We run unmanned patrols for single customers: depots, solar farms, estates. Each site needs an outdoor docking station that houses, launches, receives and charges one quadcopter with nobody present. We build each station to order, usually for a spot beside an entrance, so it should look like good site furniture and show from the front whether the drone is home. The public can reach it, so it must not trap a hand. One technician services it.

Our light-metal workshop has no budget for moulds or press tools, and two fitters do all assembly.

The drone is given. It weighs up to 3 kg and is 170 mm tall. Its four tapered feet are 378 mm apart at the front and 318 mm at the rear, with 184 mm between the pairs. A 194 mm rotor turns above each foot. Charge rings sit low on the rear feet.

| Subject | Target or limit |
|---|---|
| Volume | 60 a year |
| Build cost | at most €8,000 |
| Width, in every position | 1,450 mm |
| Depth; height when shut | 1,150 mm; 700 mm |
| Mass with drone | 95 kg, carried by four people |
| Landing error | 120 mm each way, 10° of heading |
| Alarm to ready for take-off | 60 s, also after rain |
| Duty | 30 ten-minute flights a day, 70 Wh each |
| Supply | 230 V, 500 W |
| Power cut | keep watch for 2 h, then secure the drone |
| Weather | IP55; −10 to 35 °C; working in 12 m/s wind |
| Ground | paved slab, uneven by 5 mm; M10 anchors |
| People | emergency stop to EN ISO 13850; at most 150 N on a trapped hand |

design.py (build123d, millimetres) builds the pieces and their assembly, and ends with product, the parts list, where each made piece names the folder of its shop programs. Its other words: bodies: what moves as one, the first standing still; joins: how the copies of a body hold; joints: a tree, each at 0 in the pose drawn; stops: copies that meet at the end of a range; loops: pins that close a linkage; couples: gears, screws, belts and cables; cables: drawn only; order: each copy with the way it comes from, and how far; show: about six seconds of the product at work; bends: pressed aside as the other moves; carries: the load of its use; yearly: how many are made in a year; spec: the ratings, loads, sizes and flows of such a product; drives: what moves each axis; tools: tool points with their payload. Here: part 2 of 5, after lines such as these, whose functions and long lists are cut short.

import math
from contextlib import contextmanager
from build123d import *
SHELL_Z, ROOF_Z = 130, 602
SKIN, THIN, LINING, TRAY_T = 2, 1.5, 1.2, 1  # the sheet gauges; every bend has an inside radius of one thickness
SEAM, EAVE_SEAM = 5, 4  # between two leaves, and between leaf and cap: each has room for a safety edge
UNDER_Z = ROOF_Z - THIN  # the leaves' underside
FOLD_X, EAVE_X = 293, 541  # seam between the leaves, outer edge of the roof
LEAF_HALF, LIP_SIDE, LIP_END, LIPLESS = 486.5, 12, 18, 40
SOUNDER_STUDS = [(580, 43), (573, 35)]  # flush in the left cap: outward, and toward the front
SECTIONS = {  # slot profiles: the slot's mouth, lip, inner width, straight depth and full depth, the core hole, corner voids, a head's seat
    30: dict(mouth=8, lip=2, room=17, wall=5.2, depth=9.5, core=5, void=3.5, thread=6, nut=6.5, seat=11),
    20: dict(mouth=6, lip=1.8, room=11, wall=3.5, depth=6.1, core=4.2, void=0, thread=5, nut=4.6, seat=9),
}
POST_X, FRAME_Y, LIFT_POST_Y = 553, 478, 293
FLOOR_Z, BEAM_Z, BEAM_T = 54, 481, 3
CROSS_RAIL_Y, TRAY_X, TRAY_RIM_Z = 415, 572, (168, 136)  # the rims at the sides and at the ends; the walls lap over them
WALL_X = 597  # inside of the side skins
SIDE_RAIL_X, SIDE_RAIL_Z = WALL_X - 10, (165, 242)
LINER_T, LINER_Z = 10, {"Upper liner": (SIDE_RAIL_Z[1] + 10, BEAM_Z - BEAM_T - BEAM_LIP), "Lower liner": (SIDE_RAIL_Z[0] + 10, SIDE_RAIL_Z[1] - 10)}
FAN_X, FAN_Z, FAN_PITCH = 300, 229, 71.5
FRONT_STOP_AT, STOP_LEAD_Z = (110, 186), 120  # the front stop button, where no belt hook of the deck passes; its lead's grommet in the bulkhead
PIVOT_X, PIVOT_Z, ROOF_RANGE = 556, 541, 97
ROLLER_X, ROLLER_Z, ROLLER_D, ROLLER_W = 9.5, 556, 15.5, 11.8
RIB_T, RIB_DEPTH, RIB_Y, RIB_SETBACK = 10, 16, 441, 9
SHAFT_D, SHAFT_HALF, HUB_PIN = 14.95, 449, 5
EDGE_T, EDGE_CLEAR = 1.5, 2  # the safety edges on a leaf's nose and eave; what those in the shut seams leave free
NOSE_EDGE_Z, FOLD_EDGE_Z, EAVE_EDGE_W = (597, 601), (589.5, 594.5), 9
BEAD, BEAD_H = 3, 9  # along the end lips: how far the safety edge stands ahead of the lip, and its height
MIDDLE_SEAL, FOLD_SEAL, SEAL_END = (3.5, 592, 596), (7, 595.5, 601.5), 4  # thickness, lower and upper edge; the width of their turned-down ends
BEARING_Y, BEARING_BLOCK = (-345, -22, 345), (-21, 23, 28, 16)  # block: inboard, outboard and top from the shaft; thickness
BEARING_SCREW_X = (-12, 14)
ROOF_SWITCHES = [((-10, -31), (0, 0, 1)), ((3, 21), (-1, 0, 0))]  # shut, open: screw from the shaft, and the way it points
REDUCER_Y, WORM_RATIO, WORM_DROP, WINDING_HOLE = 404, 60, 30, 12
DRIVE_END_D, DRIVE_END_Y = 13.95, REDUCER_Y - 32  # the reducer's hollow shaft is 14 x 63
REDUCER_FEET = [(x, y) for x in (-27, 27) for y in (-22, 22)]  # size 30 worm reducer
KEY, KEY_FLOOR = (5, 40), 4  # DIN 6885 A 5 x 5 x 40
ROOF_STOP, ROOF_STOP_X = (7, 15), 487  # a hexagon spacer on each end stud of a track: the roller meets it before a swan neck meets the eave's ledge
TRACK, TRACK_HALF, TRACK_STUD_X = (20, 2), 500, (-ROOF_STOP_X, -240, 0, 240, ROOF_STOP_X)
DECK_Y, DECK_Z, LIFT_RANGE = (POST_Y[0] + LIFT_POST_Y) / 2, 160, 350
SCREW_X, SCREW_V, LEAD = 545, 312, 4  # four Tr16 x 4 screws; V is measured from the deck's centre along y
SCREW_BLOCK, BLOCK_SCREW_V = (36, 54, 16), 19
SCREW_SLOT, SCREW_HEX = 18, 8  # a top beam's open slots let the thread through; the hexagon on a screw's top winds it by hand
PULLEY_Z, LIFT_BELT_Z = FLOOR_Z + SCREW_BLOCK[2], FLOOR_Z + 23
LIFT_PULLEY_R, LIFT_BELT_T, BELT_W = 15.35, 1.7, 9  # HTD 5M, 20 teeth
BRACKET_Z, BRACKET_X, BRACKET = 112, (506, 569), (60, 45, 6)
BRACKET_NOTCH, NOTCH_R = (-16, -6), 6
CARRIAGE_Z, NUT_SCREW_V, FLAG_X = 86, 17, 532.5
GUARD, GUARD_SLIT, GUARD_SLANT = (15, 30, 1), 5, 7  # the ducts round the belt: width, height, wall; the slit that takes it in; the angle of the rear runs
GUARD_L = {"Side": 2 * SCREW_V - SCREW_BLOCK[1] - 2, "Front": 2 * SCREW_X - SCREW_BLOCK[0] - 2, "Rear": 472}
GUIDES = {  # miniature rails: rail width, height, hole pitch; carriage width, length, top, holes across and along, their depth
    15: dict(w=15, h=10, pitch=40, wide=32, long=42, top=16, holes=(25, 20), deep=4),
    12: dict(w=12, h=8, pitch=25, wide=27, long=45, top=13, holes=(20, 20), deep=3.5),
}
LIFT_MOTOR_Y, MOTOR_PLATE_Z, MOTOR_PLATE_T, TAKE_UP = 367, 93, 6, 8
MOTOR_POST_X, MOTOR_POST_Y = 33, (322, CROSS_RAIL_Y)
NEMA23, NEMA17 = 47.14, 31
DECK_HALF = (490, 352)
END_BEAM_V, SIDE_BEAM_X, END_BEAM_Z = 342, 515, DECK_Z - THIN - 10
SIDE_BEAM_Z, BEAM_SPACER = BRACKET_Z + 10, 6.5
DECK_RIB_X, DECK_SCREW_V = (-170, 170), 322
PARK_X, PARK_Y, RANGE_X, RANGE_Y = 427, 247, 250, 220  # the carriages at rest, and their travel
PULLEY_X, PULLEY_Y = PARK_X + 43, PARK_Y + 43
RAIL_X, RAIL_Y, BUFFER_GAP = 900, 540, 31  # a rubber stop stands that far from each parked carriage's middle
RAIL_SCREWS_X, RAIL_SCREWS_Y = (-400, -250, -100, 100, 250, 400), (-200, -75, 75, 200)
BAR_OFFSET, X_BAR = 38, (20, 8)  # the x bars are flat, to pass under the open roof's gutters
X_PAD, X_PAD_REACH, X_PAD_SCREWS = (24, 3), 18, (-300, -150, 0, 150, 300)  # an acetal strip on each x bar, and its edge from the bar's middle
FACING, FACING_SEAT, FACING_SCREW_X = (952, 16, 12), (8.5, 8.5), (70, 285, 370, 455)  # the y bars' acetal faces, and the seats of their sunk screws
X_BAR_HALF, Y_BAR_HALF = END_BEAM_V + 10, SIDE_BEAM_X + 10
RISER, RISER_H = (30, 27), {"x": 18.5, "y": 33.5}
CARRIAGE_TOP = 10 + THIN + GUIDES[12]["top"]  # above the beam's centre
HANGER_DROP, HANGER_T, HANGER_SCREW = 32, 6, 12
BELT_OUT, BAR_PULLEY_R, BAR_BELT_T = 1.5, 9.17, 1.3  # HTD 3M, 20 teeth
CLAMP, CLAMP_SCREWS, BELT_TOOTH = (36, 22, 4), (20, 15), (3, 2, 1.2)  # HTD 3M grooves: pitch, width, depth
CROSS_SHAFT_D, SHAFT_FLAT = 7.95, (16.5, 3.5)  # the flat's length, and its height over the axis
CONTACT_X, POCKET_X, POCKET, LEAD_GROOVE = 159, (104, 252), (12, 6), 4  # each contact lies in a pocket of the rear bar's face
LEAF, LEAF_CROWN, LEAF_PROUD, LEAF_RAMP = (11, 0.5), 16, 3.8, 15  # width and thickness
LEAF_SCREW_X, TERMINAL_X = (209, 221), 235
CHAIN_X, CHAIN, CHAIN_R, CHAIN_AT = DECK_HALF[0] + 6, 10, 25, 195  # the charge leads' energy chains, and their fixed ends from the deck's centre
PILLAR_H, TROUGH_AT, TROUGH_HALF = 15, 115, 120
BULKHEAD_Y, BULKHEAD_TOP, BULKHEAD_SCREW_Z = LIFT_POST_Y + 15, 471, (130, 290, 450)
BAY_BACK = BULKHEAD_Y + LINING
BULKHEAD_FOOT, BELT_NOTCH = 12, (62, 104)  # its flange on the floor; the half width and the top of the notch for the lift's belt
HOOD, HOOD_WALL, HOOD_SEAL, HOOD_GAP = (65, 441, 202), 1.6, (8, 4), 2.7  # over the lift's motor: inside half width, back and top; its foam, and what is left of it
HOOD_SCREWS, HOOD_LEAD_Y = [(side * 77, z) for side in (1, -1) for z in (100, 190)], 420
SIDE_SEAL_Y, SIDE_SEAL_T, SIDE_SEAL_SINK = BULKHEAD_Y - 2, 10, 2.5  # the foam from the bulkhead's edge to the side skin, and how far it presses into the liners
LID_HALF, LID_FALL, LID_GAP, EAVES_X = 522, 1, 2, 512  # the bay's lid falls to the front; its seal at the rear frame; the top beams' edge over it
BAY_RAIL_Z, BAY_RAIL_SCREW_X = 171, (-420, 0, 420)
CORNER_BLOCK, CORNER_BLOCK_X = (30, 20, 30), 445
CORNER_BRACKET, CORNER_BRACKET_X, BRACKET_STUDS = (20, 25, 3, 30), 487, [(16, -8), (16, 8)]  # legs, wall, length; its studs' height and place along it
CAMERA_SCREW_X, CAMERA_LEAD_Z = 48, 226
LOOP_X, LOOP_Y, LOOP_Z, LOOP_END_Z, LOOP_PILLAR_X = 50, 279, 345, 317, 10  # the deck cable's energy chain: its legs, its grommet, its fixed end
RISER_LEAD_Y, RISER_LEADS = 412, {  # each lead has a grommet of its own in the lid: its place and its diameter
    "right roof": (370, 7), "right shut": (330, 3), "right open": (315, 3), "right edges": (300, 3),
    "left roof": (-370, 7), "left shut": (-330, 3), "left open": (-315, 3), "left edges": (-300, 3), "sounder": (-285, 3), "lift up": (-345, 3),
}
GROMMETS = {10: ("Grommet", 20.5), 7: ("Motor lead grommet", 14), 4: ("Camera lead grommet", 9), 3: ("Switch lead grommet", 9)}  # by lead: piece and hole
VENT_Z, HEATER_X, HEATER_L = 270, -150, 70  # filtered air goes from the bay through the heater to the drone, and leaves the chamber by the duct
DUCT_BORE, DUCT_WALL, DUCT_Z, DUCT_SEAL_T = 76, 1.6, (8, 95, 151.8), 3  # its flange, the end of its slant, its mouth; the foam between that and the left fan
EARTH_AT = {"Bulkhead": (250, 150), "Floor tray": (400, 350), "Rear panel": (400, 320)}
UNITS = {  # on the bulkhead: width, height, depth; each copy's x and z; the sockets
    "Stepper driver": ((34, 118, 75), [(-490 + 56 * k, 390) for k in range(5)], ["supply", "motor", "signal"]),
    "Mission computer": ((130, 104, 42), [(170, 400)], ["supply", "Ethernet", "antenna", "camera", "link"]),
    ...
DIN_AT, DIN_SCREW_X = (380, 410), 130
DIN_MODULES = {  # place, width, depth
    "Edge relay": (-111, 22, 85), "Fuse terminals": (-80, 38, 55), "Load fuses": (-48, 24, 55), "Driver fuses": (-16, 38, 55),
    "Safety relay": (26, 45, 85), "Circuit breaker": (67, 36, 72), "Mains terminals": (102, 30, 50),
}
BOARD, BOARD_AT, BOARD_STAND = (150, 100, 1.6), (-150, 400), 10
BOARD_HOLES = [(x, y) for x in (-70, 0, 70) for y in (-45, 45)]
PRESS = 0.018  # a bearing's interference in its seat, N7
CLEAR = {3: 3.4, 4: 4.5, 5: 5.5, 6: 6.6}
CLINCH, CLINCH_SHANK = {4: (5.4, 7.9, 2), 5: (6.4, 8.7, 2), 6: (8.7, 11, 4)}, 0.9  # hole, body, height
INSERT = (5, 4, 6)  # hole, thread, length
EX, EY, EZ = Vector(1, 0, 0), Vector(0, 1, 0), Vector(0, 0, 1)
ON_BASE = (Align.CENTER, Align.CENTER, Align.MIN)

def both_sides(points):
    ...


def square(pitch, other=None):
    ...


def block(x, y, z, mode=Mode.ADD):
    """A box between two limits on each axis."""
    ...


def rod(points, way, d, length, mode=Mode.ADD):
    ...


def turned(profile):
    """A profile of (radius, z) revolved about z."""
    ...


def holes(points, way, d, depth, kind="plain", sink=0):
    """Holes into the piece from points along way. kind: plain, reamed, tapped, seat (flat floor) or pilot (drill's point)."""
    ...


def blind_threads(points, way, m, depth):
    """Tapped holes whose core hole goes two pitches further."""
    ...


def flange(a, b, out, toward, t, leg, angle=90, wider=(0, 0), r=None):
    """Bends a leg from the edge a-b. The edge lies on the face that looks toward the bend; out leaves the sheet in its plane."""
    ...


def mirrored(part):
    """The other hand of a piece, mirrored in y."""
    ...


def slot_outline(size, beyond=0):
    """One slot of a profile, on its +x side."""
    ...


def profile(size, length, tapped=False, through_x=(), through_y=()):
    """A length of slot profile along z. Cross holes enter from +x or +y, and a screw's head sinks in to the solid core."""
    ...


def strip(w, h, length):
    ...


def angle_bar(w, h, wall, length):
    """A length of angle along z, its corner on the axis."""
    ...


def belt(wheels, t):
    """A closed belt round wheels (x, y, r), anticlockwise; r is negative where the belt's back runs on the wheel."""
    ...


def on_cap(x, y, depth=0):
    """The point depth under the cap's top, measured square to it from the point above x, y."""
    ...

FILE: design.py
BUSH = [(4.1, -0.8), (7, -0.8), (7, 0), (10.09 / 2, 0), (10.09 / 2, 10.2), (4.7, 10.8), (4.1, 10.8)]  # its bore closes by 0.09 when it is pressed in
ROLLER = [(3.05, 0), (ROLLER_D / 2 - 0.5, 0), (ROLLER_D / 2, 0.5), (ROLLER_D / 2, ROLLER_W - 0.5), (ROLLER_D / 2 - 0.5, ROLLER_W), (5.25, ROLLER_W), (5.25, 7.6), (3.05, 7.6)]


def make_fold_bush():
    with BuildPart() as bush:
        turned(BUSH)
    return bush.part


def make_roller():
    with BuildPart() as roller:
        turned(ROLLER)
    return roller.part


def make_track():  # channel 20 x 20 x 2 along x, open toward +z
    size, wall = TRACK
    with BuildPart() as track:
        block((-TRACK_HALF, TRACK_HALF), (-size / 2, size / 2), (0, size))
        block((-TRACK_HALF, TRACK_HALF), (wall - size / 2, size / 2 - wall), (wall, size), Mode.SUBTRACT)
        holes([(x, 0) for x in TRACK_STUD_X], EZ, CLEAR[4], wall)
    return track.part


def make_roof_shaft():
    with BuildPart() as shaft:
        rod([(0, -SHAFT_HALF, 0)], EY, SHAFT_D, SHAFT_HALF + DRIVE_END_Y)
        rod([(0, DRIVE_END_Y, 0)], EY, DRIVE_END_D, SHAFT_HALF - DRIVE_END_Y)
        chamfer(shaft.edges().filter_by(lambda edge: abs(edge.center().Y) > SHAFT_HALF - 1), 0.3)
        with BuildSketch(Plane.XY.offset(KEY_FLOOR)):
            with Locations((0, REDUCER_Y)):
                SlotOverall(KEY[1], KEY[0], rotation=90)
        extrude(amount=4, mode=Mode.SUBTRACT)
        holes([(0, y, SHAFT_D / 2) for y in (-RIB_Y, 0, RIB_Y)], -EZ, HUB_PIN, SHAFT_D, "reamed")
    return shaft.part


def make_roof_bearing_block():  # about the shaft, the seat toward +z
    inboard, outboard, top, t = BEARING_BLOCK
    foot = BEAM_Z + BEAM_T - PIVOT_Z
    with BuildPart() as housing:
        block((inboard, outboard), (foot, top), (-t / 2, t / 2))
        holes([(0, 0, t / 2)], -EZ, 24, t)
        holes([(0, 0, t / 2)], -EZ, 28 - PRESS, 7, "bored", sink=28.8)  # bearing 6902
        holes([(*spot, t / 2) for spot, _ in ROOF_SWITCHES], -EZ, 3, t, "tapped")
        blind_threads([(x, foot, 0) for x in BEARING_SCREW_X], EY, 6, 15)
    return housing.part


# ---------------------------------------------------------------- lift


def make_screw_bearing_block():
    w, l, t = SCREW_BLOCK
    screws = [(POST_X - SCREW_X, k * BLOCK_SCREW_V, t) for k in (1, -1)]
    with BuildPart() as housing:
        Box(w, l, t, align=ON_BASE)
        holes([(0, 0, t)], -EZ, 22, t)
        holes([(0, 0, t)], -EZ, 26 - PRESS, 8, "bored", sink=26.8)  # bearing 6000, with C3 clearance for this press fit
        holes(screws, -EZ, CLEAR[5], t)
        holes(screws, -EZ, 9.5, 5.5, "seat")
    return housing.part


def make_lift_bracket_a():  # an angle, about its lead screw
    reach, drop, t = BRACKET
    x = [u - SCREW_X for u in BRACKET_X]
    back = LIFT_POST_Y - 15 - GUIDES[15]["top"] - DECK_Y - SCREW_V
    with BuildPart() as bracket:
        block(x, (back - reach, back), (-t, 0))
        block(x, (back - t, back), (-drop, 0))
        with BuildSketch():  # the deck's pulleys pass here as it is lowered in
            with Locations(BRACKET_NOTCH):
                RectangleRounded(40, 40, NOTCH_R, align=Align.MAX)
        extrude(amount=-t, mode=Mode.SUBTRACT)
        holes([(0, 0)], -EZ, 25, t)
        holes([(0, k * NUT_SCREW_V) for k in (1, -1)], -EZ, CLEAR[4], t)
        holes([(SIDE_BEAM_X - SCREW_X, DECK_SCREW_V - SCREW_V)], -EZ, 5, t, "tapped")
        holes([(POST_X - SCREW_X + u, back, CARRIAGE_Z - BRACKET_Z + v) for u, v in square(*GUIDES[15]["holes"])], -EY, CLEAR[3], t)  # MGN15C
        holes([(FLAG_X - SCREW_X, back, CARRIAGE_Z - BRACKET_Z)], -EY, 4, t, "tapped")
    return bracket.part


def make_lift_bracket_b():
    return mirrored(make_lift_bracket_a())


def make_lift_motor_plate():  # its slots take up 16 mm of the belt's length either way
    front, rear = [y - LIFT_MOTOR_Y for y in MOTOR_POST_Y]
    with BuildPart() as plate:
        with BuildSketch():
            with Locations((0, (front + rear) / 2)):
                RectangleRounded(2 * MOTOR_POST_X + 24, rear - front + 2 * TAKE_UP + 16, 5)
            with Locations(*both_sides([(MOTOR_POST_X, front), (MOTOR_POST_X, rear)])):
                SlotCenterToCenter(2 * TAKE_UP, CLEAR[6], rotation=90, mode=Mode.SUBTRACT)
        extrude(amount=MOTOR_PLATE_T)
        holes([(0, 0)], EZ, 38.4, MOTOR_PLATE_T)  # NEMA 23
        holes(square(NEMA23), EZ, 5, MOTOR_PLATE_T, "tapped")
    return plate.part


POST_H, POST_STEP = MOTOR_PLATE_Z - FLOOR_Z, LIFT_BELT_Z - BELT_W / 2 - FLOOR_Z
MOTOR_POST = [(3.2, 0), (7.5, 0), (7.5, POST_STEP), (4.985, POST_STEP), (4.985, POST_H - 0.4), (4.6, POST_H), (3.2, POST_H)]
SPACER = [(2.75, 0), (9, 0), (9, BEAM_SPACER - 0.4), (8.6, BEAM_SPACER), (2.75, BEAM_SPACER)]


def make_motor_post():  # the front two carry the belt's back idlers
    with BuildPart() as post:
        turned(MOTOR_POST)
    return post.part


def make_lift_belt():
    front, rear, r = DECK_Y - SCREW_V, DECK_Y + SCREW_V, LIFT_PULLEY_R
    return belt([(-SCREW_X, front, r), (SCREW_X, front, r), (SCREW_X, rear, r), (MOTOR_POST_X, MOTOR_POST_Y[0], -15), (0, LIFT_MOTOR_Y, r), (-MOTOR_POST_X, MOTOR_POST_Y[0], -15), (-SCREW_X, rear, r)], LIFT_BELT_T)


def guard_section():
    w, h, wall = GUARD
    half = [(w / 2, -h / 2), (w / 2, h / 2), (GUARD_SLIT / 2, h / 2), (GUARD_SLIT / 2, h / 2 - wall), (w / 2 - wall, h / 2 - wall), (w / 2 - wall, wall - h / 2)]
    return half + [(-x, y) for x, y in half[::-1]]


def belt_guard(kind):
    """A duct whose slit takes the endless belt, but no finger."""
    with BuildPart() as guard:
        with BuildSketch():
            Polygon(*guard_section(), align=None)
        extrude(amount=GUARD_L[kind] / 2, both=True)
    return guard.part


def make_side_belt_guard():  # the guards end at the bearing blocks, too near the pulleys for a finger
    return belt_guard("Side")


def make_front_belt_guard():
    return belt_guard("Front")


def make_rear_belt_guard():
    return belt_guard("Rear")


def make_switch_packer():  # lifts a switch into line with what it senses
    with BuildPart() as packer:
        with BuildSketch():
            with Locations((2, 0)):
                RectangleRounded(24, 12, 1)
        extrude(amount=SKIN)
        holes([(0, 0)], EZ, CLEAR[3], SKIN)
    return packer.part


# ---------------------------------------------------------------- deck: pieces on an edge have x along it, y outward


def make_deck_plate():
    x, y = DECK_HALF[0] - 2 * THIN, DECK_HALF[1]
    with BuildPart() as plate:
        block((-x, x), (-y, y), (0, THIN))
        for side in (1, -1):
            flange((side * x, 32 - y, 0), (side * x, y - 32, 0), side * EX, -EZ, THIN, 10)
        holes([(u, end * END_BEAM_V) for u in RAIL_SCREWS_X for end in (1, -1)], EZ, CLEAR[3], THIN)
        holes(square(2 * (PARK_X + BUFFER_GAP), 2 * END_BEAM_V), EZ, CLEAR[4], THIN)
    return plate.part


def make_end_beam():
    return profile(20, 2 * SIDE_BEAM_X + 20, through_x=DECK_RIB_X, through_y=(-SIDE_BEAM_X, SIDE_BEAM_X))


def make_side_beam():
    return profile(20, 2 * END_BEAM_V + 20, through_y=(-DECK_SCREW_V, DECK_SCREW_V))


def make_deck_rib():
    return profile(20, 2 * END_BEAM_V - 20, tapped=True)


def make_beam_spacer():
    with BuildPart() as spacer:
        turned(SPACER)
    return spacer.part


def make_rail_packer():  # lifts a side rail as the deck plate lifts the end rails
    with BuildPart() as packer:
        Box(RAIL_Y + 34, 20, THIN, align=ON_BASE)
        holes([(x, 0) for x in RAIL_SCREWS_Y], EZ, CLEAR[3], THIN)
        holes(both_sides([(PARK_Y + BUFFER_GAP, 0)]), EZ, CLEAR[4], THIN)
    return packer.part


def hanger(half):
    """A plate that hangs from a beam's inner slot, about its pulley's axis, the pulley's side on z = 0."""
    with BuildSketch() as outline:
        with Locations((0, (HANGER_DROP + 9 - half) / 2)):
            RectangleRounded(2 * half, HANGER_DROP + 9 + half, 3)
    extrude(outline.sketch, -HANGER_T)
    holes([(k * HANGER_SCREW, HANGER_DROP) for k in (1, -1)], -EZ, CLEAR[4], HANGER_T)


def make_motor_hanger():
    with BuildPart() as plate:
        hanger(22)
        holes([(0, 0)], -EZ, 22.3, HANGER_T)  # NEMA 17
        holes(square(NEMA17), -EZ, CLEAR[3], HANGER_T, sink=6.8)
    return plate.part


def make_bearing_hanger():
    with BuildPart() as plate:
        hanger(20)
        holes([(0, 0)], -EZ, 14, HANGER_T)
        holes([(0, 0)], -EZ, 16 - PRESS, 5, "bored", sink=16.6)  # bearing 688
    return plate.part


def make_idler_hanger():
    with BuildPart() as plate:
        hanger(20)
        holes([(0, 0)], -EZ, 5, HANGER_T, "tapped")
    return plate.part


def cross_shaft(beam):
    half = beam + 7
    with BuildPart() as shaft:
        rod([(0, -half, 0)], EY, CROSS_SHAFT_D, 2 * half)
        chamfer(shaft.edges().filter_by(GeomType.CIRCLE), 0.3)
        for end in (1, -1):
            block((-4, 4), (end * (half - SHAFT_FLAT[0]), end * half), (SHAFT_FLAT[1], 5), Mode.SUBTRACT)  # flats for the set screws
    return shaft.part


def make_x_cross_shaft():
    return cross_shaft(END_BEAM_V)


def make_y_cross_shaft():
    return cross_shaft(SIDE_BEAM_X)


def make_x_belt():
    return belt([(-PULLEY_X, 0, BAR_PULLEY_R), (PULLEY_X, 0, BAR_PULLEY_R)], BAR_BELT_T)


def make_y_belt():
    return belt([(-PULLEY_Y, 0, BAR_PULLEY_R), (PULLEY_Y, 0, BAR_PULLEY_R)], BAR_BELT_T)


RUN_Z = {"upper": BAR_PULLEY_R - HANGER_DROP, "lower": -BAR_PULLEY_R - BAR_BELT_T - HANGER_DROP}  # each belt run's underside
HOOK_Z = {"upper": RUN_Z["upper"] - CLAMP[2], "lower": RUN_Z["lower"]}  # the upper run's teeth point down, and lie in a jaw on the hook's foot


def belt_hook(run):
    """Reaches from a carriage round the beam and under one run of the belt."""
    half, edge, foot = CLAMP[0] / 2, GUIDES[12]["wide"] / 2, HOOK_Z[run]
    with BuildPart() as hook:
        block((-half, half), (-edge, edge), (CARRIAGE_TOP, CARRIAGE_TOP + SKIN))
        flange((-half, edge, CARRIAGE_TOP), (half, edge, CARRIAGE_TOP), EY, -EZ, SKIN, CARRIAGE_TOP - foot - 2 * SKIN)
        flange((-half, edge + SKIN, foot + SKIN), (half, edge + SKIN, foot + SKIN), -EZ, -EY, SKIN, edge - BELT_OUT + CLAMP[1] / 2)
        holes([(x, y, CARRIAGE_TOP + SKIN) for x, y in square(*GUIDES[12]["holes"])], -EZ, CLEAR[3], SKIN)  # MGN12H
        holes([(x, BELT_OUT + y, foot - SKIN) for x, y in square(*CLAMP_SCREWS)], EZ, CLEAR[3], SKIN)
    return hook.part


def make_upper_hook():
    return belt_hook("upper")


def make_lower_hook():
    return belt_hook("lower")


def toothed_plate(d, kind):
    """Its grooves take six teeth of each end of a belt, and keep the pitch across the joint."""
    (length, width, t), (pitch, wide, deep) = CLAMP, BELT_TOOTH
    with BuildPart() as plate:
        Box(length, width, t, align=ON_BASE)
        with BuildSketch(Plane.XZ):
            with Locations((0, t)):
                with GridLocations(pitch, 1, length // pitch, 1):
                    SlotOverall(2 * deep, wide, rotation=90)
        extrude(amount=width / 2, both=True, mode=Mode.SUBTRACT)
        holes(square(*CLAMP_SCREWS), EZ, d, t, kind)
    return plate.part


def make_belt_clamp():
    return toothed_plate(3, "tapped")


def make_belt_jaw():
    return toothed_plate(CLEAR[3], "drilled")


def riser(height):
    with BuildPart() as piece:
        Box(*RISER, height, align=ON_BASE)
        holes([(x, y, height) for x, y in square(*GUIDES[12]["holes"])], -EZ, CLEAR[3], height)
    return piece.part


def make_riser():
    return riser(RISER_H["y"])


def make_x_riser():
    return riser(RISER_H["x"])


def make_bar_bracket():  # joins a riser to the bar beside it, which lies toward +x
    x, y = RISER[0] / 2, RISER[1] / 2
    with BuildPart() as bracket:
        with BuildSketch() as outline:
            Polygon((-x, -y), (x, -y), (x + 4, -10), (BAR_OFFSET + 10, -10), (BAR_OFFSET + 10, 10), (x + 4, 10), (x, y), (-x, y), align=None)
            fillet(outline.vertices(), 1.5)
        extrude(amount=THIN)
        holes(square(*GUIDES[12]["holes"]), EZ, CLEAR[3], THIN)
        holes([(BAR_OFFSET, 0)], EZ, CLEAR[4], THIN)
    return bracket.part


def make_x_bar():
    w, t = X_BAR
    with BuildPart() as bar:
        Box(w, t, 2 * X_BAR_HALF)
        holes([(0, t / 2, end * END_BEAM_V) for end in (1, -1)], -EY, 4, t, "tapped")
        holes([(0, t / 2, z) for z in X_PAD_SCREWS], -EY, 3, t, "tapped")
    return bar.part


def make_y_bar():
    return profile(20, 2 * Y_BAR_HALF)


def make_x_pad():  # the drone's legs slide along its edge at -x; slots let it grow in the sun
    w, t = X_PAD
    with BuildPart() as pad:
        with BuildSketch():
            with Locations((w / 2 - X_PAD_REACH, 0)):
                RectangleRounded(w, 2 * END_BEAM_V - 36, 4)
            with Locations(*[(0, y) for y in X_PAD_SCREWS]):
                SlotCenterToCenter(3, CLEAR[3], rotation=90, mode=Mode.SUBTRACT)
        extrude(amount=t)
    return pad.part


FACING_SCREWS = both_sides([(x, 0) for x in FACING_SCREW_X])


def facing():
    """A y bar's face in one length. The drone's legs taper, so they slide along its upper edge, clear of the sunk screws."""
    Box(*FACING, align=ON_BASE)
    holes([(*spot, FACING[2]) for spot in FACING_SCREWS], -EZ, CLEAR[4], FACING[2])
    holes([(*spot, FACING[2]) for spot in FACING_SCREWS], -EZ, *FACING_SEAT, "seat")


def make_y_pad():
    with BuildPart() as pad:
        facing()
    return pad.part


def make_contact_carrier():  # the rear bar's face, with a pocket for each contact and a groove for its lead
    (inner, outer), (wide, deep), top = POCKET_X, POCKET, FACING[2]
    with BuildPart() as carrier:
        facing()
        with BuildSketch(Plane.XY.offset(top)):
            with Locations(*both_sides([((inner + outer) / 2, 0)])):
                SlotCenterToCenter(outer - inner, wide)
            with Locations(*both_sides([((outer + FACING[0] / 2) / 2, 0)])):
                Rectangle(FACING[0] / 2 - outer, LEAD_GROOVE)
        extrude(amount=-deep, mode=Mode.SUBTRACT)
        holes(both_sides([(x, 0, top - deep) for x in LEAF_SCREW_X]), -EZ, 3, top - deep, "tapped")
        holes(both_sides([(TERMINAL_X, 0, top - deep)]), -EZ, 7.5, top - deep, "drilled")  # room for the terminal's nut
    return carrier.part


def make_contact_leaf():  # a bow with a ramp each way; its screwed tail and its sliding toe both lie on the pocket's floor
    (wide, t), r, slope = LEAF, 2, math.radians(LEAF_RAMP)
    ramp = (POCKET[1] + LEAF_PROUD - t - (2 * r + t) * (1 - math.cos(slope))) / math.sin(slope)
    root = CONTACT_X + LEAF_CROWN / 2 + ramp * math.cos(slope) + (2 * r + t) * math.sin(slope)
    edge, out, up = Vector(root, 0, t), -EX, EZ
    with BuildPart() as contact:
        block((root, TERMINAL_X + 6), (-wide / 2, wide / 2), (0, t))
        for leg, turn in ((ramp, 1), (LEAF_CROWN, -1), (ramp, -1), (5, 1)):
            start = edge if turn > 0 else edge - up * t
            flange(start - EY * wide / 2, start + EY * wide / 2, out, up * turn, t, leg, LEAF_RAMP, r=r)
            centre = start + up * turn * r
            out, up = [way.rotate(Axis.Y, turn * LEAF_RAMP) for way in (out, up)]
            edge = centre + up * (-r if turn > 0 else r + t) + out * leg
        holes([(x, 0) for x in (*LEAF_SCREW_X, TERMINAL_X)], EZ, CLEAR[3], t)
    return contact.part


Y_BAR_Z = SIDE_BEAM_Z + CARRIAGE_TOP + SKIN + RISER_H["y"] - 10
CHAIN_Z = Y_BAR_Z - 10 - 0.8 - PILLAR_H - CHAIN / 2  # the upper run hangs from the rear bar by a washer and a pillar
TROUGH_Z = CHAIN_Z - 2 * CHAIN_R - CHAIN / 2 - SIDE_BEAM_Z
TROUGH_SCREW_X = TROUGH_HALF - 10


def make_chain_trough():  # hangs from a side beam's inner slot, on packers that keep it clear of the belt hooks
    t, web, chain = TRAY_T, -10 - SKIN - TRAY_T, CHAIN_X - SIDE_BEAM_X
    with BuildPart() as trough:
        block((-TROUGH_HALF, TROUGH_HALF), (web, web + t), (TROUGH_Z + t, 6))
        flange((-TROUGH_HALF, web, TROUGH_Z + t), (TROUGH_HALF, web, TROUGH_Z + t), -EZ, -EY, t, web - t - chain + CHAIN / 2 + 2)
        holes(both_sides([(TROUGH_SCREW_X, web, 0)]), EY, CLEAR[3], t)
        holes(both_sides([(CHAIN_AT - TROUGH_AT, chain, TROUGH_Z - t)]), EZ, CLEAR[4], t)
    return trough.part


# ---------------------------------------------------------------- equipment bay, seen from the front: z is toward the viewer


def unit_screws(name):
    (w, h, _), spots, _ = UNITS[name]
    return [(x + u, z + k * (h / 2 - 5)) for x, z in spots for k in (1, -1) for u in ((-w / 2 + 15, w / 2 - 15) if w > 140 else (0,))]


def socket_spot(name, socket):
    """Sockets stand one above the other on a narrow unit, and along the lower edge of a wide one."""
    (w, h, _), _, sockets = UNITS[name]
    k = sockets.index(socket) - (len(sockets) - 1) / 2
    return (0, 30 * k) if h > 2 * w else (20 * k, 18 - h / 2)


def lid_top(y):
    """The height of the bay's lid."""
    fall = math.radians(LID_FALL)
    return BULKHEAD_TOP + 2 * LINING / math.cos(fall) + (y - BULKHEAD_Y - 2 * LINING) * math.tan(fall)


BAY_TOP, LID_UP = lid_top(RISER_LEAD_Y), EZ.rotate(Axis.X, LID_FALL)
WALL_GROMMETS = [(LOOP_X, LOOP_Z, 10), (0, CAMERA_LEAD_Z, 4), (-FLAG_X, CARRIAGE_Z, 3), (FRONT_STOP_AT[0], STOP_LEAD_Z, 4)]
VENTS = [(-FAN_X, VENT_Z), (HEATER_X, VENT_Z)]
VENT_SCREWS = [(x + u, z + v) for x, z in VENTS for u, v in square(FAN_PITCH)]
LOOP_PILLARS = [(LOOP_X + k * LOOP_PILLAR_X, LOOP_END_Z) for k in (1, -1)]
CORNER_STUDS = both_sides([(CORNER_BRACKET_X + along, BAY_RAIL_Z + 10 + up) for up, along in BRACKET_STUDS])
BAY_SCREWS = [spot for name in UNITS for spot in unit_screws(name)] + [(DIN_AT[0] + k * DIN_SCREW_X, DIN_AT[1]) for k in (1, -1)]


def make_bulkhead():  # shuts the bay off from the chamber: its foot is bedded in sealant, and its top flange is the bay's lid, which reaches under both top beams
    t, top, foot, rim = LINING, BULKHEAD_TOP, FLOOR_Z + 2 * LINING, TRAY_X - TRAY_T
    up, rear = EY.rotate(Axis.X, LID_FALL), -EZ.rotate(Axis.X, LID_FALL)
    reach = (FRAME_Y - LID_GAP - BULKHEAD_Y - 4 * t) / math.cos(math.radians(LID_FALL))
    hem = Vector(0, top, -2 * t) + up * t + rear * reach
    with BuildPart() as wall:
        block((-POST_X - 15, POST_X + 15), (BELT_NOTCH[1], top), (-t, 0))
        for side in (1, -1):
            block((side * (LID_HALF + t), side * (POST_X + 15)), (top, BEAM_Z), (-t, 0))
            block((side * BELT_NOTCH[0], side * (rim - 0.2)), (foot, TRAY_RIM_Z[0]), (-t, 0))
            flange((side * BELT_NOTCH[0], foot, -t), (side * (rim - TRAY_T), foot, -t), -EY, -EZ, t, BULKHEAD_FOOT - 2 * t)
        flange((-LID_HALF, top, -t), (LID_HALF, top, -t), EY, -EZ, t, reach, 90 - LID_FALL)
        flange(hem - EX * LID_HALF, hem + EX * LID_HALF, rear, -up, t, 8, 90 + LID_FALL)
        holes(both_sides([(POST_X, z) for z in BULKHEAD_SCREW_Z]), -EZ, CLEAR[6], t)
        holes([(x, BAY_RAIL_Z) for x in BAY_RAIL_SCREW_X] + VENT_SCREWS + LOOP_PILLARS, -EZ, CLEAR[4], t)
        holes(BAY_SCREWS + HOOD_SCREWS, -EZ, CLINCH[4][0], t)
        holes(CORNER_STUDS, -EZ, 3, t, "drilled")
        holes([(BOARD_AT[0] + x, BOARD_AT[1] + y) for x, y in BOARD_HOLES], -EZ, 4.2, t, "drilled")
        holes([EARTH_AT["Bulkhead"]], -EZ, 4, t, "drilled")
        holes(VENTS, -EZ, DUCT_BORE, t)
        for x, z, d in WALL_GROMMETS:
            holes([(x, z)], -EZ, GROMMETS[d][1], t)
        for x, d in RISER_LEADS.values():
            holes([(x, BAY_TOP, BULKHEAD_Y - RISER_LEAD_Y)], -up, GROMMETS[d][1], t)
    return wall.part


def make_lid_side_seal():  # drawn in y and height; lid and top beam squeeze it by 27 to 35%
    front, rear = BAY_BACK, FRAME_Y - LID_GAP / 2
    with BuildPart() as seal:
        with BuildSketch():
            Polygon((front, lid_top(front) - 0.9), (rear, lid_top(rear) - 0.9), (rear, BEAM_Z + 1.6), (front, BEAM_Z + 1.9), align=None)
        extrude(amount=(LID_HALF - EAVES_X) / 2, both=True)
    return seal.part


def make_lid_rear_seal():  # the rear frame squeezes it by a third
    return strip(12, 2 * LID_HALF, 1.5 * LID_GAP)


def make_bay_side_seal():  # drawn in x and height: it follows rim, skin, liners and top beam, and its tongues fill the side rails' slots
    post, rim, low, liner, lip = POST_X + 15, TRAY_RIM_Z[0], SHELL_Z + THIN, WALL_X - LINER_T + SIDE_SEAL_SINK, LINER_Z["Upper liner"][1]
    beam = WALL_X - BEAM_T
    with BuildPart() as seal:
        with BuildSketch() as outline:
            Polygon((TRAY_X, low), (WALL_X, low), (WALL_X, SIDE_RAIL_Z[0]), (liner, SIDE_RAIL_Z[0]), (liner, lip), (beam, lip), (beam, BEAM_Z), (post, BEAM_Z), (post, rim), (TRAY_X, rim), align=None)
            fillet(outline.vertices().group_by(Axis.Y)[0].sort_by(Axis.X)[-1], THIN)
            fillet(outline.vertices().group_by(Axis.Y)[-1].sort_by(Axis.X)[-1], BEAM_T)
            with Locations(*[(SIDE_RAIL_X, z) for z in SIDE_RAIL_Z]):
                Rectangle(20, 20, mode=Mode.SUBTRACT)
                with PolarLocations(0, 3, 90, 270):
                    Polygon(*slot_outline(20), align=None)
        extrude(amount=SIDE_SEAL_T / 2, both=True)
    return seal.part


def make_lift_hood():  # keeps the belt's notch, and the floor under the lift's motor, out of the bay
    (half, back, top), wall = HOOD, HOOD_WALL
    front, low, (x, _) = BAY_BACK + HOOD_GAP, FLOOR_Z + HOOD_GAP, HOOD_SCREWS[0]
    with BuildPart() as hood:
        block((-half - wall, half + wall), (front, back + wall), (low, top + LINING))
        fillet(hood.edges().filter_by(Axis.Z).group_by(Axis.Y)[-1], 2 * wall)
        block((-half, half), (front, back), (low, top), Mode.SUBTRACT)
        for side in (1, -1):  # the flanges' ribs bear on the bulkhead, and set the foam's squeeze
            block((side * half, side * (x + 6)), (front, front + 2), (low, top + LINING))
            block((side * (x - 6), side * (x + 6)), (BAY_BACK, front), (low, top + LINING))
        rod([(u, BAY_BACK, z) for u, z in HOOD_SCREWS], EY, CLEAR[4], HOOD_GAP + 2, Mode.SUBTRACT)
        rod([(0, HOOD_LEAD_Y, top)], EZ, GROMMETS[7][1], LINING, Mode.SUBTRACT)
    return hood.part


def make_duct_seal():  # the duct's mouth squeezes it by a third
    with BuildPart() as seal:
        with BuildSketch():
            RectangleRounded(84, 84, 5)
        extrude(amount=DUCT_SEAL_T)
        holes([(0, 0)], EZ, DUCT_BORE, DUCT_SEAL_T)
    return seal.part


def make_air_duct():  # from its flange on the bulkhead down to the left fan, under the bundle of leads
    (flange_t, slant, mouth), drop = DUCT_Z, Vector(0, FAN_Z - VENT_Z, 0)
    with BuildPart() as duct:
        with BuildSketch():
            RectangleRounded(84, 84, 5)
            Circle(DUCT_BORE / 2, mode=Mode.SUBTRACT)
        extrude(amount=flange_t)
        for start, way in ((EZ * flange_t, drop + EZ * (slant - flange_t)), (drop + EZ * slant, EZ * (mouth - slant))):
            with BuildSketch(Plane(origin=start, x_dir=EX, z_dir=EZ)):
                Circle(DUCT_BORE / 2 + DUCT_WALL)
                Circle(DUCT_BORE / 2, mode=Mode.SUBTRACT)
            extrude(amount=way.length, dir=way.normalized())
        rod(square(FAN_PITCH), EZ, INSERT[0], flange_t, Mode.SUBTRACT)  # M4 heat-set inserts
    return duct.part


def make_corner_block():
    with BuildPart() as piece:
        Box(*CORNER_BLOCK, align=ON_BASE)
        holes([(0, 0, CORNER_BLOCK[2])], -EZ, CLEAR[4], CORNER_BLOCK[2])
    return piece.part


def make_corner_bracket():  # ties an end of the bay rail to the bulkhead
    wall = CORNER_BRACKET[2]
    with BuildPart() as bracket:
        angle_bar(*CORNER_BRACKET)
        holes([(10, 0, 0)], EY, CLEAR[4], wall)
        holes([(0, *spot) for spot in BRACKET_STUDS], EX, CLEAR[3], wall)
    return bracket.part


def make_controller_board():
    with BuildPart() as board:
        Box(*BOARD, align=ON_BASE)
        holes(BOARD_HOLES, EZ, 3.2, BOARD[2])
    return board.part


# ---------------------------------------------------------------- standard parts

HEADS = {  # standard, then head diameter, head height and key for each thread
    "Cap": ("ISO4762", {3: (5.5, 3, 2.5), 4: (7, 4, 3), 5: (8.5, 5, 4), 6: (10, 6, 5)}),
    "Button": ("ISO7380", {3: (5.7, 1.65, 2), 4: (7.6, 2.2, 2.5), 5: (9.5, 2.75, 3), 6: (10.5, 3.3, 4)}),
    "Countersunk": ("ISO10642", {3: (6.72, 0, 2)}),
    "Set": ("ISO4026", {3: (3, 0, 1.5), 4: (4, 0, 2)}),
}
NUTS = {3: (5.5, 2.4), 4: (7, 3.2), 20: (26, 5), 22: (27, 5)}
WASHERS = {"Washer M3": (7, 3.2, 0.5), "Washer M4": (9, 4.3, 0.8), "Sealing washer": (9, 4.3, 1), "Toothed washer": (8, 4.3, 0.5)}
SHOULDER_SCREWS = {"Fold screw": (8, 12, 6, 11, 13, 5.5), "Roller screw": (6, 8, 5, 9.5, 10, 4.5), "Hanging screw": (6, 16, 5, 9.5, 10, 4.5)}  # shoulder, thread and head: diameter and length of each
BEARINGS = {"688": (8, 10.6, 16, 5), "6000": (10, 15.1, 26, 8), "6200": (10, 16.4, 30, 9), "6902": (15, 19.2, 28, 7)}

def hexagon(flats, z, height, mode=Mode.ADD):
    with BuildSketch(Plane.XY.offset(z)) as section:
        RegularPolygon(flats / 2, 6, major_radius=False)
    extrude(section.sketch, height, mode=mode)


def make_screw(head, m, length):
    d, high, key = HEADS[head][1][m]
    top = {"Cap": [(m / 2, 0), (d / 2, 0), (d / 2, high)], "Button": [(m / 2, 0), (d / 2, 0), (d / 2, high / 4), (0.38 * d, 0.7 * high), (0.2 * d, high)], "Countersunk": [(m / 2, (m - d) / 2), (d / 2, 0)], "Set": [(m / 2, 0)]}[head]
    with BuildPart() as screw:
        turned([(0, -length), (0.4 * m, -length), (m / 2, 0.1 * m - length), *top, (0, high)])
        hexagon(key, high, -0.45 * m, Mode.SUBTRACT)
    return screw.part


def make_shoulder_screw(name):  # ISO 7379, the thread toward -z
    d, length, m, threaded, head, high = SHOULDER_SCREWS[name]
    with BuildPart() as screw:
        turned([(0, -threaded), (m / 2, -threaded), (m / 2, 0), (d / 2 - 0.02, 0), (d / 2 - 0.02, length), (head / 2, length), (head / 2, length + high), (0, length + high)])
        hexagon(d / 2, length + high, -3, Mode.SUBTRACT)
    return screw.part


def make_plinth_screw():
    with BuildPart() as screw:
        turned([(0, -13), (0.35, -13), (1.75, -10.2), (1.75, 0), (3.3, 0), (3.3, 1.7), (2.25, 2.9), (0, 2.9)])
    return screw.part


def make_nut(m):
    with BuildPart() as nut:
        hexagon(NUTS[m][0], 0, NUTS[m][1])
        rod([(0, 0)], EZ, m, NUTS[m][1], Mode.SUBTRACT)
    return nut.part


def make_slot_nut(size, m):  # the profile's face is z = 0, the slot runs along x
    s = SECTIONS[size]
    wide = s["room"] / 2 - 0.5
    side = [(s["mouth"] / 2 - 0.1, -0.3), (s["mouth"] / 2 - 0.1, -s["lip"]), (wide, -s["lip"]), (wide, -s["wall"]), (wide - s["nut"] + s["wall"], -s["nut"])]
    with BuildPart() as nut:
        with BuildSketch(Plane.YZ):
            Polygon(*side, *[(-y, z) for y, z in side[::-1]], align=None)
        extrude(amount=size / 4, both=True)
        rod([(0, 0)], -EZ, m, s["nut"], Mode.SUBTRACT)
        if size == 30:  # a sprung ball keeps it where it is set in an upright post
            with Locations((5.4, 0, 1.6 - s["depth"])):
                Sphere(1.6)
            rod([(5.4, 0, -s["nut"])], -EZ, 3.6, 1.6)
    return nut.part


def make_sleeve(d, bore, length):
    """A plain turned standard part from z = 0: spring pin, stud, standoff, weld bush, washer."""
    with BuildPart() as part:
        rod([(0, 0)], EZ, d, length)
        if bore:
            rod([(0, 0)], EZ, bore, length, Mode.SUBTRACT)
    return part.part


def make_clinch_nut(m):
    shank, body, high = CLINCH[m]
    with BuildPart() as nut:
        turned([(m / 2, -CLINCH_SHANK), (shank / 2, -CLINCH_SHANK), (shank / 2, 0), (body / 2, 0), (body / 2, high), (m / 2, high)])
    return nut.part


def make_insert():
    d, m, length = INSERT
    with BuildPart() as insert:
        turned([(m / 2, -length), (d / 2, -length), (d / 2, 0), (m / 2, 0)])
    return insert.part


def make_ring(bearing, outer):
    bore, split, d, w = BEARINGS[bearing]
    return make_sleeve(d, split + 0.1, w) if outer else make_sleeve(split, bore, w)


def make_key():
    with BuildPart() as key:
        with BuildSketch():
            SlotOverall(KEY[1], KEY[0], rotation=90)
        extrude(amount=KEY[0])
    return key.part


def make_levelling_foot():  # a spanner turns its spindle in the base
    with BuildPart() as foot:
        rod([(0, 0)], EZ, 36, 3)
        hexagon(17, 3, 5)
        rod([(0, 0, 8)], EZ, 12, 37)
    return foot.part


def make_hood_seal():  # one strip, stuck to floor and bulkhead along the hood's edge
    (half, back, top), (wide, t), inner = HOOD, HOOD_SEAL, BELT_NOTCH[0]
    margin, outer = half - inner, inner + wide
    with BuildPart() as seal:
        block((-outer, outer), (BAY_BACK, back - margin + wide), (FLOOR_Z, FLOOR_Z + t))
        block((-outer, outer), (BAY_BACK, BAY_BACK + t), (FLOOR_Z, top - margin + wide))
        block((-inner, inner), (BAY_BACK, back - margin), (FLOOR_Z, top - margin), Mode.SUBTRACT)
        block((-outer, outer), (BAY_BACK, BULKHEAD_Y + BULKHEAD_FOOT), (FLOOR_Z, FLOOR_Z + LINING), Mode.SUBTRACT)
        chamfer(seal.edges().filter_by(Axis.X).group_by(Axis.Y)[0].group_by(Axis.Z)[0], LINING)
    return seal.part


def end_beads(x0, x1):
    """A safety edge along both end lips: stuck inside the lip, it reaches under it and stays clear of the wiper."""
    lip, low = LEAF_HALF - THIN, ROOF_Z - LIP_END
    for end in (1, -1):
        block((x0, x1), (end * (lip - BEAD), end * lip), (low - BEAD, low - BEAD + BEAD_H))
        block((x0, x1), (end * lip, end * (lip + 0.5)), (low - BEAD, low))


def make_inner_safety_edge():  # on the nose, where it is the foremost line at every tilt, and through the leaf's open corners to both end lips
    face, lip, (low, high), bend = SEAM / 2, LEAF_HALF - THIN, NOSE_EDGE_Z, 2 * THIN
    with BuildPart() as edge:
        block((face - EDGE_T, face + bend), (-lip, lip), (low, high))
        block((face, face + bend), (-lip, lip), (low, ROOF_Z - bend), Mode.SUBTRACT)
        rod([(face + bend, -lip, ROOF_Z - bend)], EY, 2 * bend, 2 * lip, Mode.SUBTRACT)
        for end in (1, -1):
            block((face, face + bend), (end * (lip - THIN), end * lip), (low, low + 1.5))
            block((face + bend, face + bend + BEAD), (end * (lip - BEAD), end * lip), (ROOF_Z - LIP_END, low + 1.5))
        end_beads(face + THIN, FOLD_X - SEAM / 2 - THIN)
    return edge.part


def make_outer_safety_edge():  # a ring: low on the fold's lip, along both end lips, up their ends, and round the eave's edge
    face, lip, (low, high), stop = FOLD_X + SEAM / 2, LEAF_HALF - THIN, FOLD_EDGE_Z, EAVE_X - LIPLESS
    inner, outer, nose, start = lip - BEAD, lip + 0.5, EAVE_X + EDGE_T, FOLD_X - SEAM / 2 + FOLD_SEAL[0] + 1.5
    with BuildPart() as edge:
        block((nose - EAVE_EDGE_W, nose), (-outer, outer), (UNDER_Z - EDGE_T, UNDER_Z))
        block((EAVE_X, nose), (-outer, outer), (UNDER_Z, ROOF_Z))
        chamfer(edge.edges().filter_by(Axis.Y).group_by(Axis.X)[-1], 1)
        block((face - SEAM + EDGE_CLEAR, face), (-inner, inner), (low, high))
        end_beads(start, stop)
        for end in (1, -1):
            block((face - 1, start + BEAD), (end * (inner - BEAD), end * inner), (low - 2, ROOF_Z - LIP_SIDE))
            block((stop, stop + BEAD), (end * inner, end * outer), (ROOF_Z - LIP_END - BEAD, UNDER_Z))
            block((stop, EAVE_X), (end * inner, end * outer), (UNDER_Z - EDGE_T, UNDER_Z))
    return edge.part


def make_guide_rail(size, length):  # along x
    g = GUIDES[size]
    spots = [(k * g["pitch"], 0, g["h"]) for k in range(-20, 21) if abs(k * g["pitch"]) < length / 2 - 5]
    with BuildPart() as rail:
        Box(length, g["w"], g["h"], align=ON_BASE)
        for side in (1, -1):
            block((-length / 2, length / 2), (side * g["w"] / 2, side * (g["w"] / 2 - 1)), (g["h"] - 4, g["h"] - 2), Mode.SUBTRACT)
        rod(spots, -EZ, 3.5, g["h"], Mode.SUBTRACT)
        rod(spots, -EZ, 6, 4.5, Mode.SUBTRACT)
    return rail.part


def make_carriage(size):
    g = GUIDES[size]
    half, ends = g["w"] / 2 + 0.03, (-g["long"] / 2, g["long"] / 2)
    with BuildPart() as carriage:
        block(ends, (-g["wide"] / 2, g["wide"] / 2), (g["top"] / 4, g["top"]))
        block(ends, (-half, half), (0, g["h"] + 0.03), Mode.SUBTRACT)
        for side in (1, -1):
            block(ends, (side * half, side * (half - 1)), (g["h"] - 3.97, g["h"] - 2.03))
        rod([(y, x, g["top"]) for x, y in square(*g["holes"])], -EZ, 3, g["deep"], Mode.SUBTRACT)
    return carriage.part


def make_lead_screw():  # Tr16 x 4 with a journal at each end and a hexagon on top; z = 0 at the lower bearing's top
    top, seat = BEAM_Z + BEAM_T + SCREW_BLOCK[2] - PULLEY_Z, 9.98 / 2  # the journals slide into their bearings
    with BuildPart() as screw:
        turned([(0, -8), (4.5, -8), (seat, -7.5), (seat, 0), (5, 0), (5, 21), (8, 21), (8, top - 22), (5.75, top - 22), (5.75, top - 8.3), (seat, top - 8.3), (seat, top - 0.5), (4.5, top), (0, top)])
        block((4.5, 6), (-4, 4), (13, 21), Mode.SUBTRACT)
        hexagon(SCREW_HEX, top, SCREW_HEX)
    return screw.part


def make_lead_nut():  # its flange bears on z = 0; 4 mm past the lift's range its boss meets the top beam
    with BuildPart() as nut:
        rod([(0, 0)], -EZ, 44, 8)
        block((-15, 15), (-22, 22), (-8, 0), Mode.INTERSECT)
        rod([(0, 0)], EZ, 24, 21)
        rod([(0, 0, -8)], EZ, 16.1, 29, Mode.SUBTRACT)
        rod([(0, k * NUT_SCREW_V) for k in (1, -1)], -EZ, 4, 8, Mode.SUBTRACT)
    return nut.part


def toothed(r, z, groove):
    """A rim of 20 teeth from z to z + 10."""
    with BuildSketch(Plane.XY.offset(z)) as rim:
        Circle(r)
        with PolarLocations(r - groove / 8, 20):
            Circle(groove / 2, mode=Mode.SUBTRACT)
    extrude(rim.sketch, 10)


def make_lift_pulley(bore):
    with BuildPart() as pulley:
        rod([(0, 0)], EZ, 14, 1)
        rod([(0, 0, 1), (0, 0, 12)], EZ, 36, 1)
        toothed(LIFT_PULLEY_R, 2, 3.2)
        rod([(0, 0, 13)], EZ, 24, 8)
        rod([(0, 0)], EZ, bore, 21, Mode.SUBTRACT)
        rod([(0, 0, 17)], EX, 4, 12, Mode.SUBTRACT)
    return pulley.part


def make_bar_pulley(bore):
    with BuildPart() as pulley:
        rod([(0, 0)], EZ, 10.4, 0.5)
        rod([(0, 0, 0.5)], EZ, 16, 5.5)
        rod([(0, 0, 6), (0, 0, 16.5)], EZ, 24, 0.5)
        toothed(BAR_PULLEY_R, 6.5, 1.9)
        rod([(0, 0)], EZ, bore, 17, Mode.SUBTRACT)
        rod([(0, 0, 3.2)], EY, 3, 8, Mode.SUBTRACT)
    return pulley.part


def make_idler_wheel():
    with BuildPart() as wheel:
        rod([(0, 0, 6), (0, 0, 16.5)], EZ, 24, 0.5)
        toothed(BAR_PULLEY_R, 6.5, 1.9)
        rod([(0, 0)], EZ, 8.05, 17, Mode.SUBTRACT)
    return wheel.part


def make_idler_sleeve():
    with BuildPart() as sleeve:
        turned([(2.55, 0), (6, 0), (6, 5.95), (4, 5.95), (4, 17.05), (5, 17.05), (5, 18), (2.55, 18)])
    return sleeve.part


MOTORS = {57: dict(body=76, pilot=38.1, shaft=8, out=21, rotor=38), 42: dict(body=60, pilot=22, shaft=5, out=23, rotor=26)}


def make_stator(size):  # closed-loop stepper with its encoder cap; the face is z = 0, the shaft points to +z
    m = MOTORS[size]
    with BuildPart() as motor:
        with BuildSketch() as face:
            RectangleRounded(size, size, 4)
        extrude(amount=-5)
        with BuildSketch(Plane.XY.offset(-5)) as stack:
            Rectangle(size, size)
            chamfer(stack.vertices(), 17 if size == 57 else 4)
        extrude(amount=5 - m["body"])
        rod([(0, 0, -m["body"])], -EZ, size - 6, 20)
        rod([(0, 0)], EZ, m["pilot"], 1.6)
        rod([(0, 0, -8)], -EZ, m["rotor"] + 0.4, m["body"] - 16, Mode.SUBTRACT)
        rod([(0, 0, 2)], -EZ, m["shaft"] + 0.05, m["body"] + 2, Mode.SUBTRACT)
        if size == 57:
            rod(square(NEMA23), -EZ, 5.2, 5, Mode.SUBTRACT)
        else:
            rod(square(NEMA17), -EZ, 3, 5, Mode.SUBTRACT)
    return motor.part


def make_rotor(size):
    m = MOTORS[size]
    with BuildPart() as rotor:
        rod([(0, 0, 1 - m["body"])], EZ, m["shaft"], m["body"] - 1 + m["out"])
        rod([(0, 0, -8.1)], -EZ, m["rotor"], m["body"] - 16.2)
        block((m["shaft"] / 2 - 0.5, 5), (-4, 4), (4, m["out"]), Mode.SUBTRACT)
    return rotor.part


WORM_FACE = 55  # from the wheel's axis to the motor's face


def make_worm():  # its hollow end takes the motor's shaft, its far end a key to wind the roof by hand; the motor's face is z = 0
    m = MOTORS[57]
    with BuildPart() as worm:
        turned([(m["shaft"] / 2, 4), (7, 4), (7, 28), (4, 28), (4, WORM_FACE - 12), (6, WORM_FACE - 12), (6, WORM_FACE + 12), (4, WORM_FACE + 12), (4, WORM_FACE + 39), (0, WORM_FACE + 39), (0, m["out"] + 1), (m["shaft"] / 2, m["out"] + 1)])
        block((m["shaft"] / 2 - 0.5, 5), (-3, 3), (4.5, m["out"] + 1))
        hexagon(4, WORM_FACE + 39, -5, Mode.SUBTRACT)
    return worm.part


def make_reducer_housing():  # size 30: the hollow shaft along y, the worm under it along x
    foot = BEAM_Z + BEAM_T - PIVOT_Z
    with BuildPart() as housing:
        with BuildSketch(Plane.XZ) as side:
            with Locations((0, (40 + foot) / 2)):
                Rectangle(80, 40 - foot)
            fillet(side.vertices().group_by(Axis.Y)[-1], 12)
        extrude(amount=28, both=True)
        for y in (-18, -6, 6, 18):  # cooling grooves
            block((-40, 40), (y - 3, y + 3), (33, 40), Mode.SUBTRACT)
        rod([(0, -29, 0)], EY, 55, 58)
        rod([(-40, 0, -WORM_DROP)], -EX, 44, 8)
        block((-WORM_FACE, 8 - WORM_FACE), (-28.5, 28.5), (-WORM_DROP - 28.5, -WORM_DROP + 28.5))
        rod([(-WORM_FACE, 0, -WORM_DROP)], EX, MOTORS[57]["pilot"], 2, Mode.SUBTRACT)
        rod([(-WORM_FACE, 0, -WORM_DROP)], EX, 8.05, WORM_FACE + 40, Mode.SUBTRACT)
        rod([(-WORM_FACE, 0, -WORM_DROP)], EX, 14.05, 28.05, Mode.SUBTRACT)
        rod([(-WORM_FACE, y, z - WORM_DROP) for y, z in square(NEMA23)], EX, 5, 8, Mode.SUBTRACT)
        rod([(-14, 0, -WORM_DROP)], EX, 14, 28, Mode.SUBTRACT)
        rod([(0, -7.1, 0)], EY, 52, 14.2, Mode.SUBTRACT)
        rod([(0, -29, 0)], EY, 25.05, 58, Mode.SUBTRACT)
        rod([(x, y, foot) for x, y in REDUCER_FEET], EZ, 6, 11, Mode.SUBTRACT)
    return housing.part


def make_worm_wheel():
    with BuildPart() as wheel:
        rod([(0, -31.5, 0)], EY, 25, 63)
        rod([(0, -7, 0)], EY, 2 * WORM_DROP - 12.2, 14)
        rod([(0, -31.5, 0)], EY, 14, 63, Mode.SUBTRACT)
        block((-KEY[0] / 2, KEY[0] / 2), (-31.5, 31.5), (0, 9.3), Mode.SUBTRACT)
    return wheel.part


def make_proximity_switch():  # about its screw; it senses at its +x end
    with BuildPart() as switch:
        block((-10, 18), (-6, 6), (0, 7))
        rod([(0, 0)], EZ, 3.2, 7, Mode.SUBTRACT)
        rod([(0, 0, 3.5)], EZ, 6, 3.5, Mode.SUBTRACT)
    return switch.part


def make_hexagon_spacer(length):  # its stud toward -z
    with BuildPart() as spacer:
        hexagon(7, 0, length)
        rod([(0, 0)], -EZ, 4, 6)
        rod([(0, 0, length)], -EZ, 4, 7, Mode.SUBTRACT)
    return spacer.part


def make_roof_stop():
    flats, length = ROOF_STOP
    with BuildPart() as stop:
        hexagon(flats, 0, length)
        rod([(0, 0)], EZ, 4, length, Mode.SUBTRACT)
    return stop.part


def make_chain_end():  # about its screw; the chain leaves toward +x
    with BuildPart() as end:
        block((-6, 16), (-CHAIN / 2, CHAIN / 2), (0, 2))
        block((6, 16), (-CHAIN / 2, CHAIN / 2), (0, CHAIN))
        rod([(6, 0, CHAIN / 2)], EX, 5, 10, Mode.SUBTRACT)
        rod([(0, 0)], EZ, CLEAR[4], 2, Mode.SUBTRACT)
    return end.part


def make_deck_chain_end():  # the chain hangs from it toward -y
    off = BULKHEAD_Y - PILLAR_H - LOOP_Y
    with BuildPart() as end:
        block((-LOOP_PILLAR_X - 5, LOOP_PILLAR_X + 5), (-19, 5), (0, 2))
        block((-8, 8), (-19, -7), (0, off + 8))
        rod([(0, -19, off)], EY, 11, 12, Mode.SUBTRACT)
        rod(both_sides([(LOOP_PILLAR_X, 0)]), EZ, CLEAR[4], 2, Mode.SUBTRACT)
    return end.part


def make_sounder():  # its ear lies along x, between the two studs
    reach = (on_cap(*SOUNDER_STUDS[0]) - on_cap(*SOUNDER_STUDS[1])).length / 2
    with BuildPart() as sounder:
        block((-10, 10), (-5, 18), (0, 2))
        rod([(0, 18)], EZ, 24, 10)
        rod([(0, 18, 10)], -EZ, 4, 3, Mode.SUBTRACT)
        rod(both_sides([(reach, 0)]), EZ, CLEAR[3], 2, Mode.SUBTRACT)
    return sounder.part


def make_unit(name):
    """A cased unit on a base with screw ears, with cooling ribs and keyed sockets in front."""
    (w, h, d), spots, sockets = UNITS[name]
    with BuildPart() as unit:
        Box(w, h, 2.5, align=ON_BASE)
        Box(w, h - 22, d - 4, align=ON_BASE)
        with Locations((0, 6, d - 4)):
            with GridLocations(24, 1, 2 * round(w / 60), 1):
                Box(3, h - 46, 4, align=ON_BASE)
        for x, y in [socket_spot(name, socket) for socket in sockets]:
            block((x - 7, x + 7), (y - 5, y + 5), (d - 4, d))
            block((x - 1.5, x + 1.5), (y + 4, y + 5), (d - 3, d), Mode.SUBTRACT)
        rod([(x - spots[0][0], z - spots[0][1]) for x, z in unit_screws(name) if abs(x - spots[0][0]) < w / 2], EZ, CLEAR[4], 2.5, Mode.SUBTRACT)
    return unit.part


def make_din_rail():  # EN 60715, 35 x 7.5
    ends = (-DIN_SCREW_X - 10, DIN_SCREW_X + 10)
    with BuildPart() as rail:
        block(ends, (-13.5, 13.5), (0, 7.5))
        block(ends, (-17.5, 17.5), (6.5, 7.5))
        block(ends, (-12.5, 12.5), (1, 7.5), Mode.SUBTRACT)
        rod([(k * DIN_SCREW_X, 0) for k in (1, -1)], EZ, CLEAR[4], 1, Mode.SUBTRACT)
    return rail.part


def make_din_module(name):  # its terminals are on its two shoulders; two catches grip the rail
    _, w, depth = DIN_MODULES[name]
    catch = [(17.5, 20), (17.5, 6.5), (16.9, 6.5), (16.9, 6), (17.9, 4.5), (18.9, 4.5), (18.9, 20)]
    with BuildPart() as module:
        block((-w / 2, w / 2), (-42, 42), (7.5, depth - 16))
        block((-w / 2, w / 2), (-22.5, 22.5), (depth - 16, depth))
        for side in (1, -1):
            block((-w / 2, w / 2), (side * 16.5, side * 20.5), (7.5, 20), Mode.SUBTRACT)
            with BuildSketch(Plane.YZ):
                Polygon(*[(side * y, z) for y, z in catch][::side], align=None)
            extrude(amount=w / 4, both=True)
    return module.part
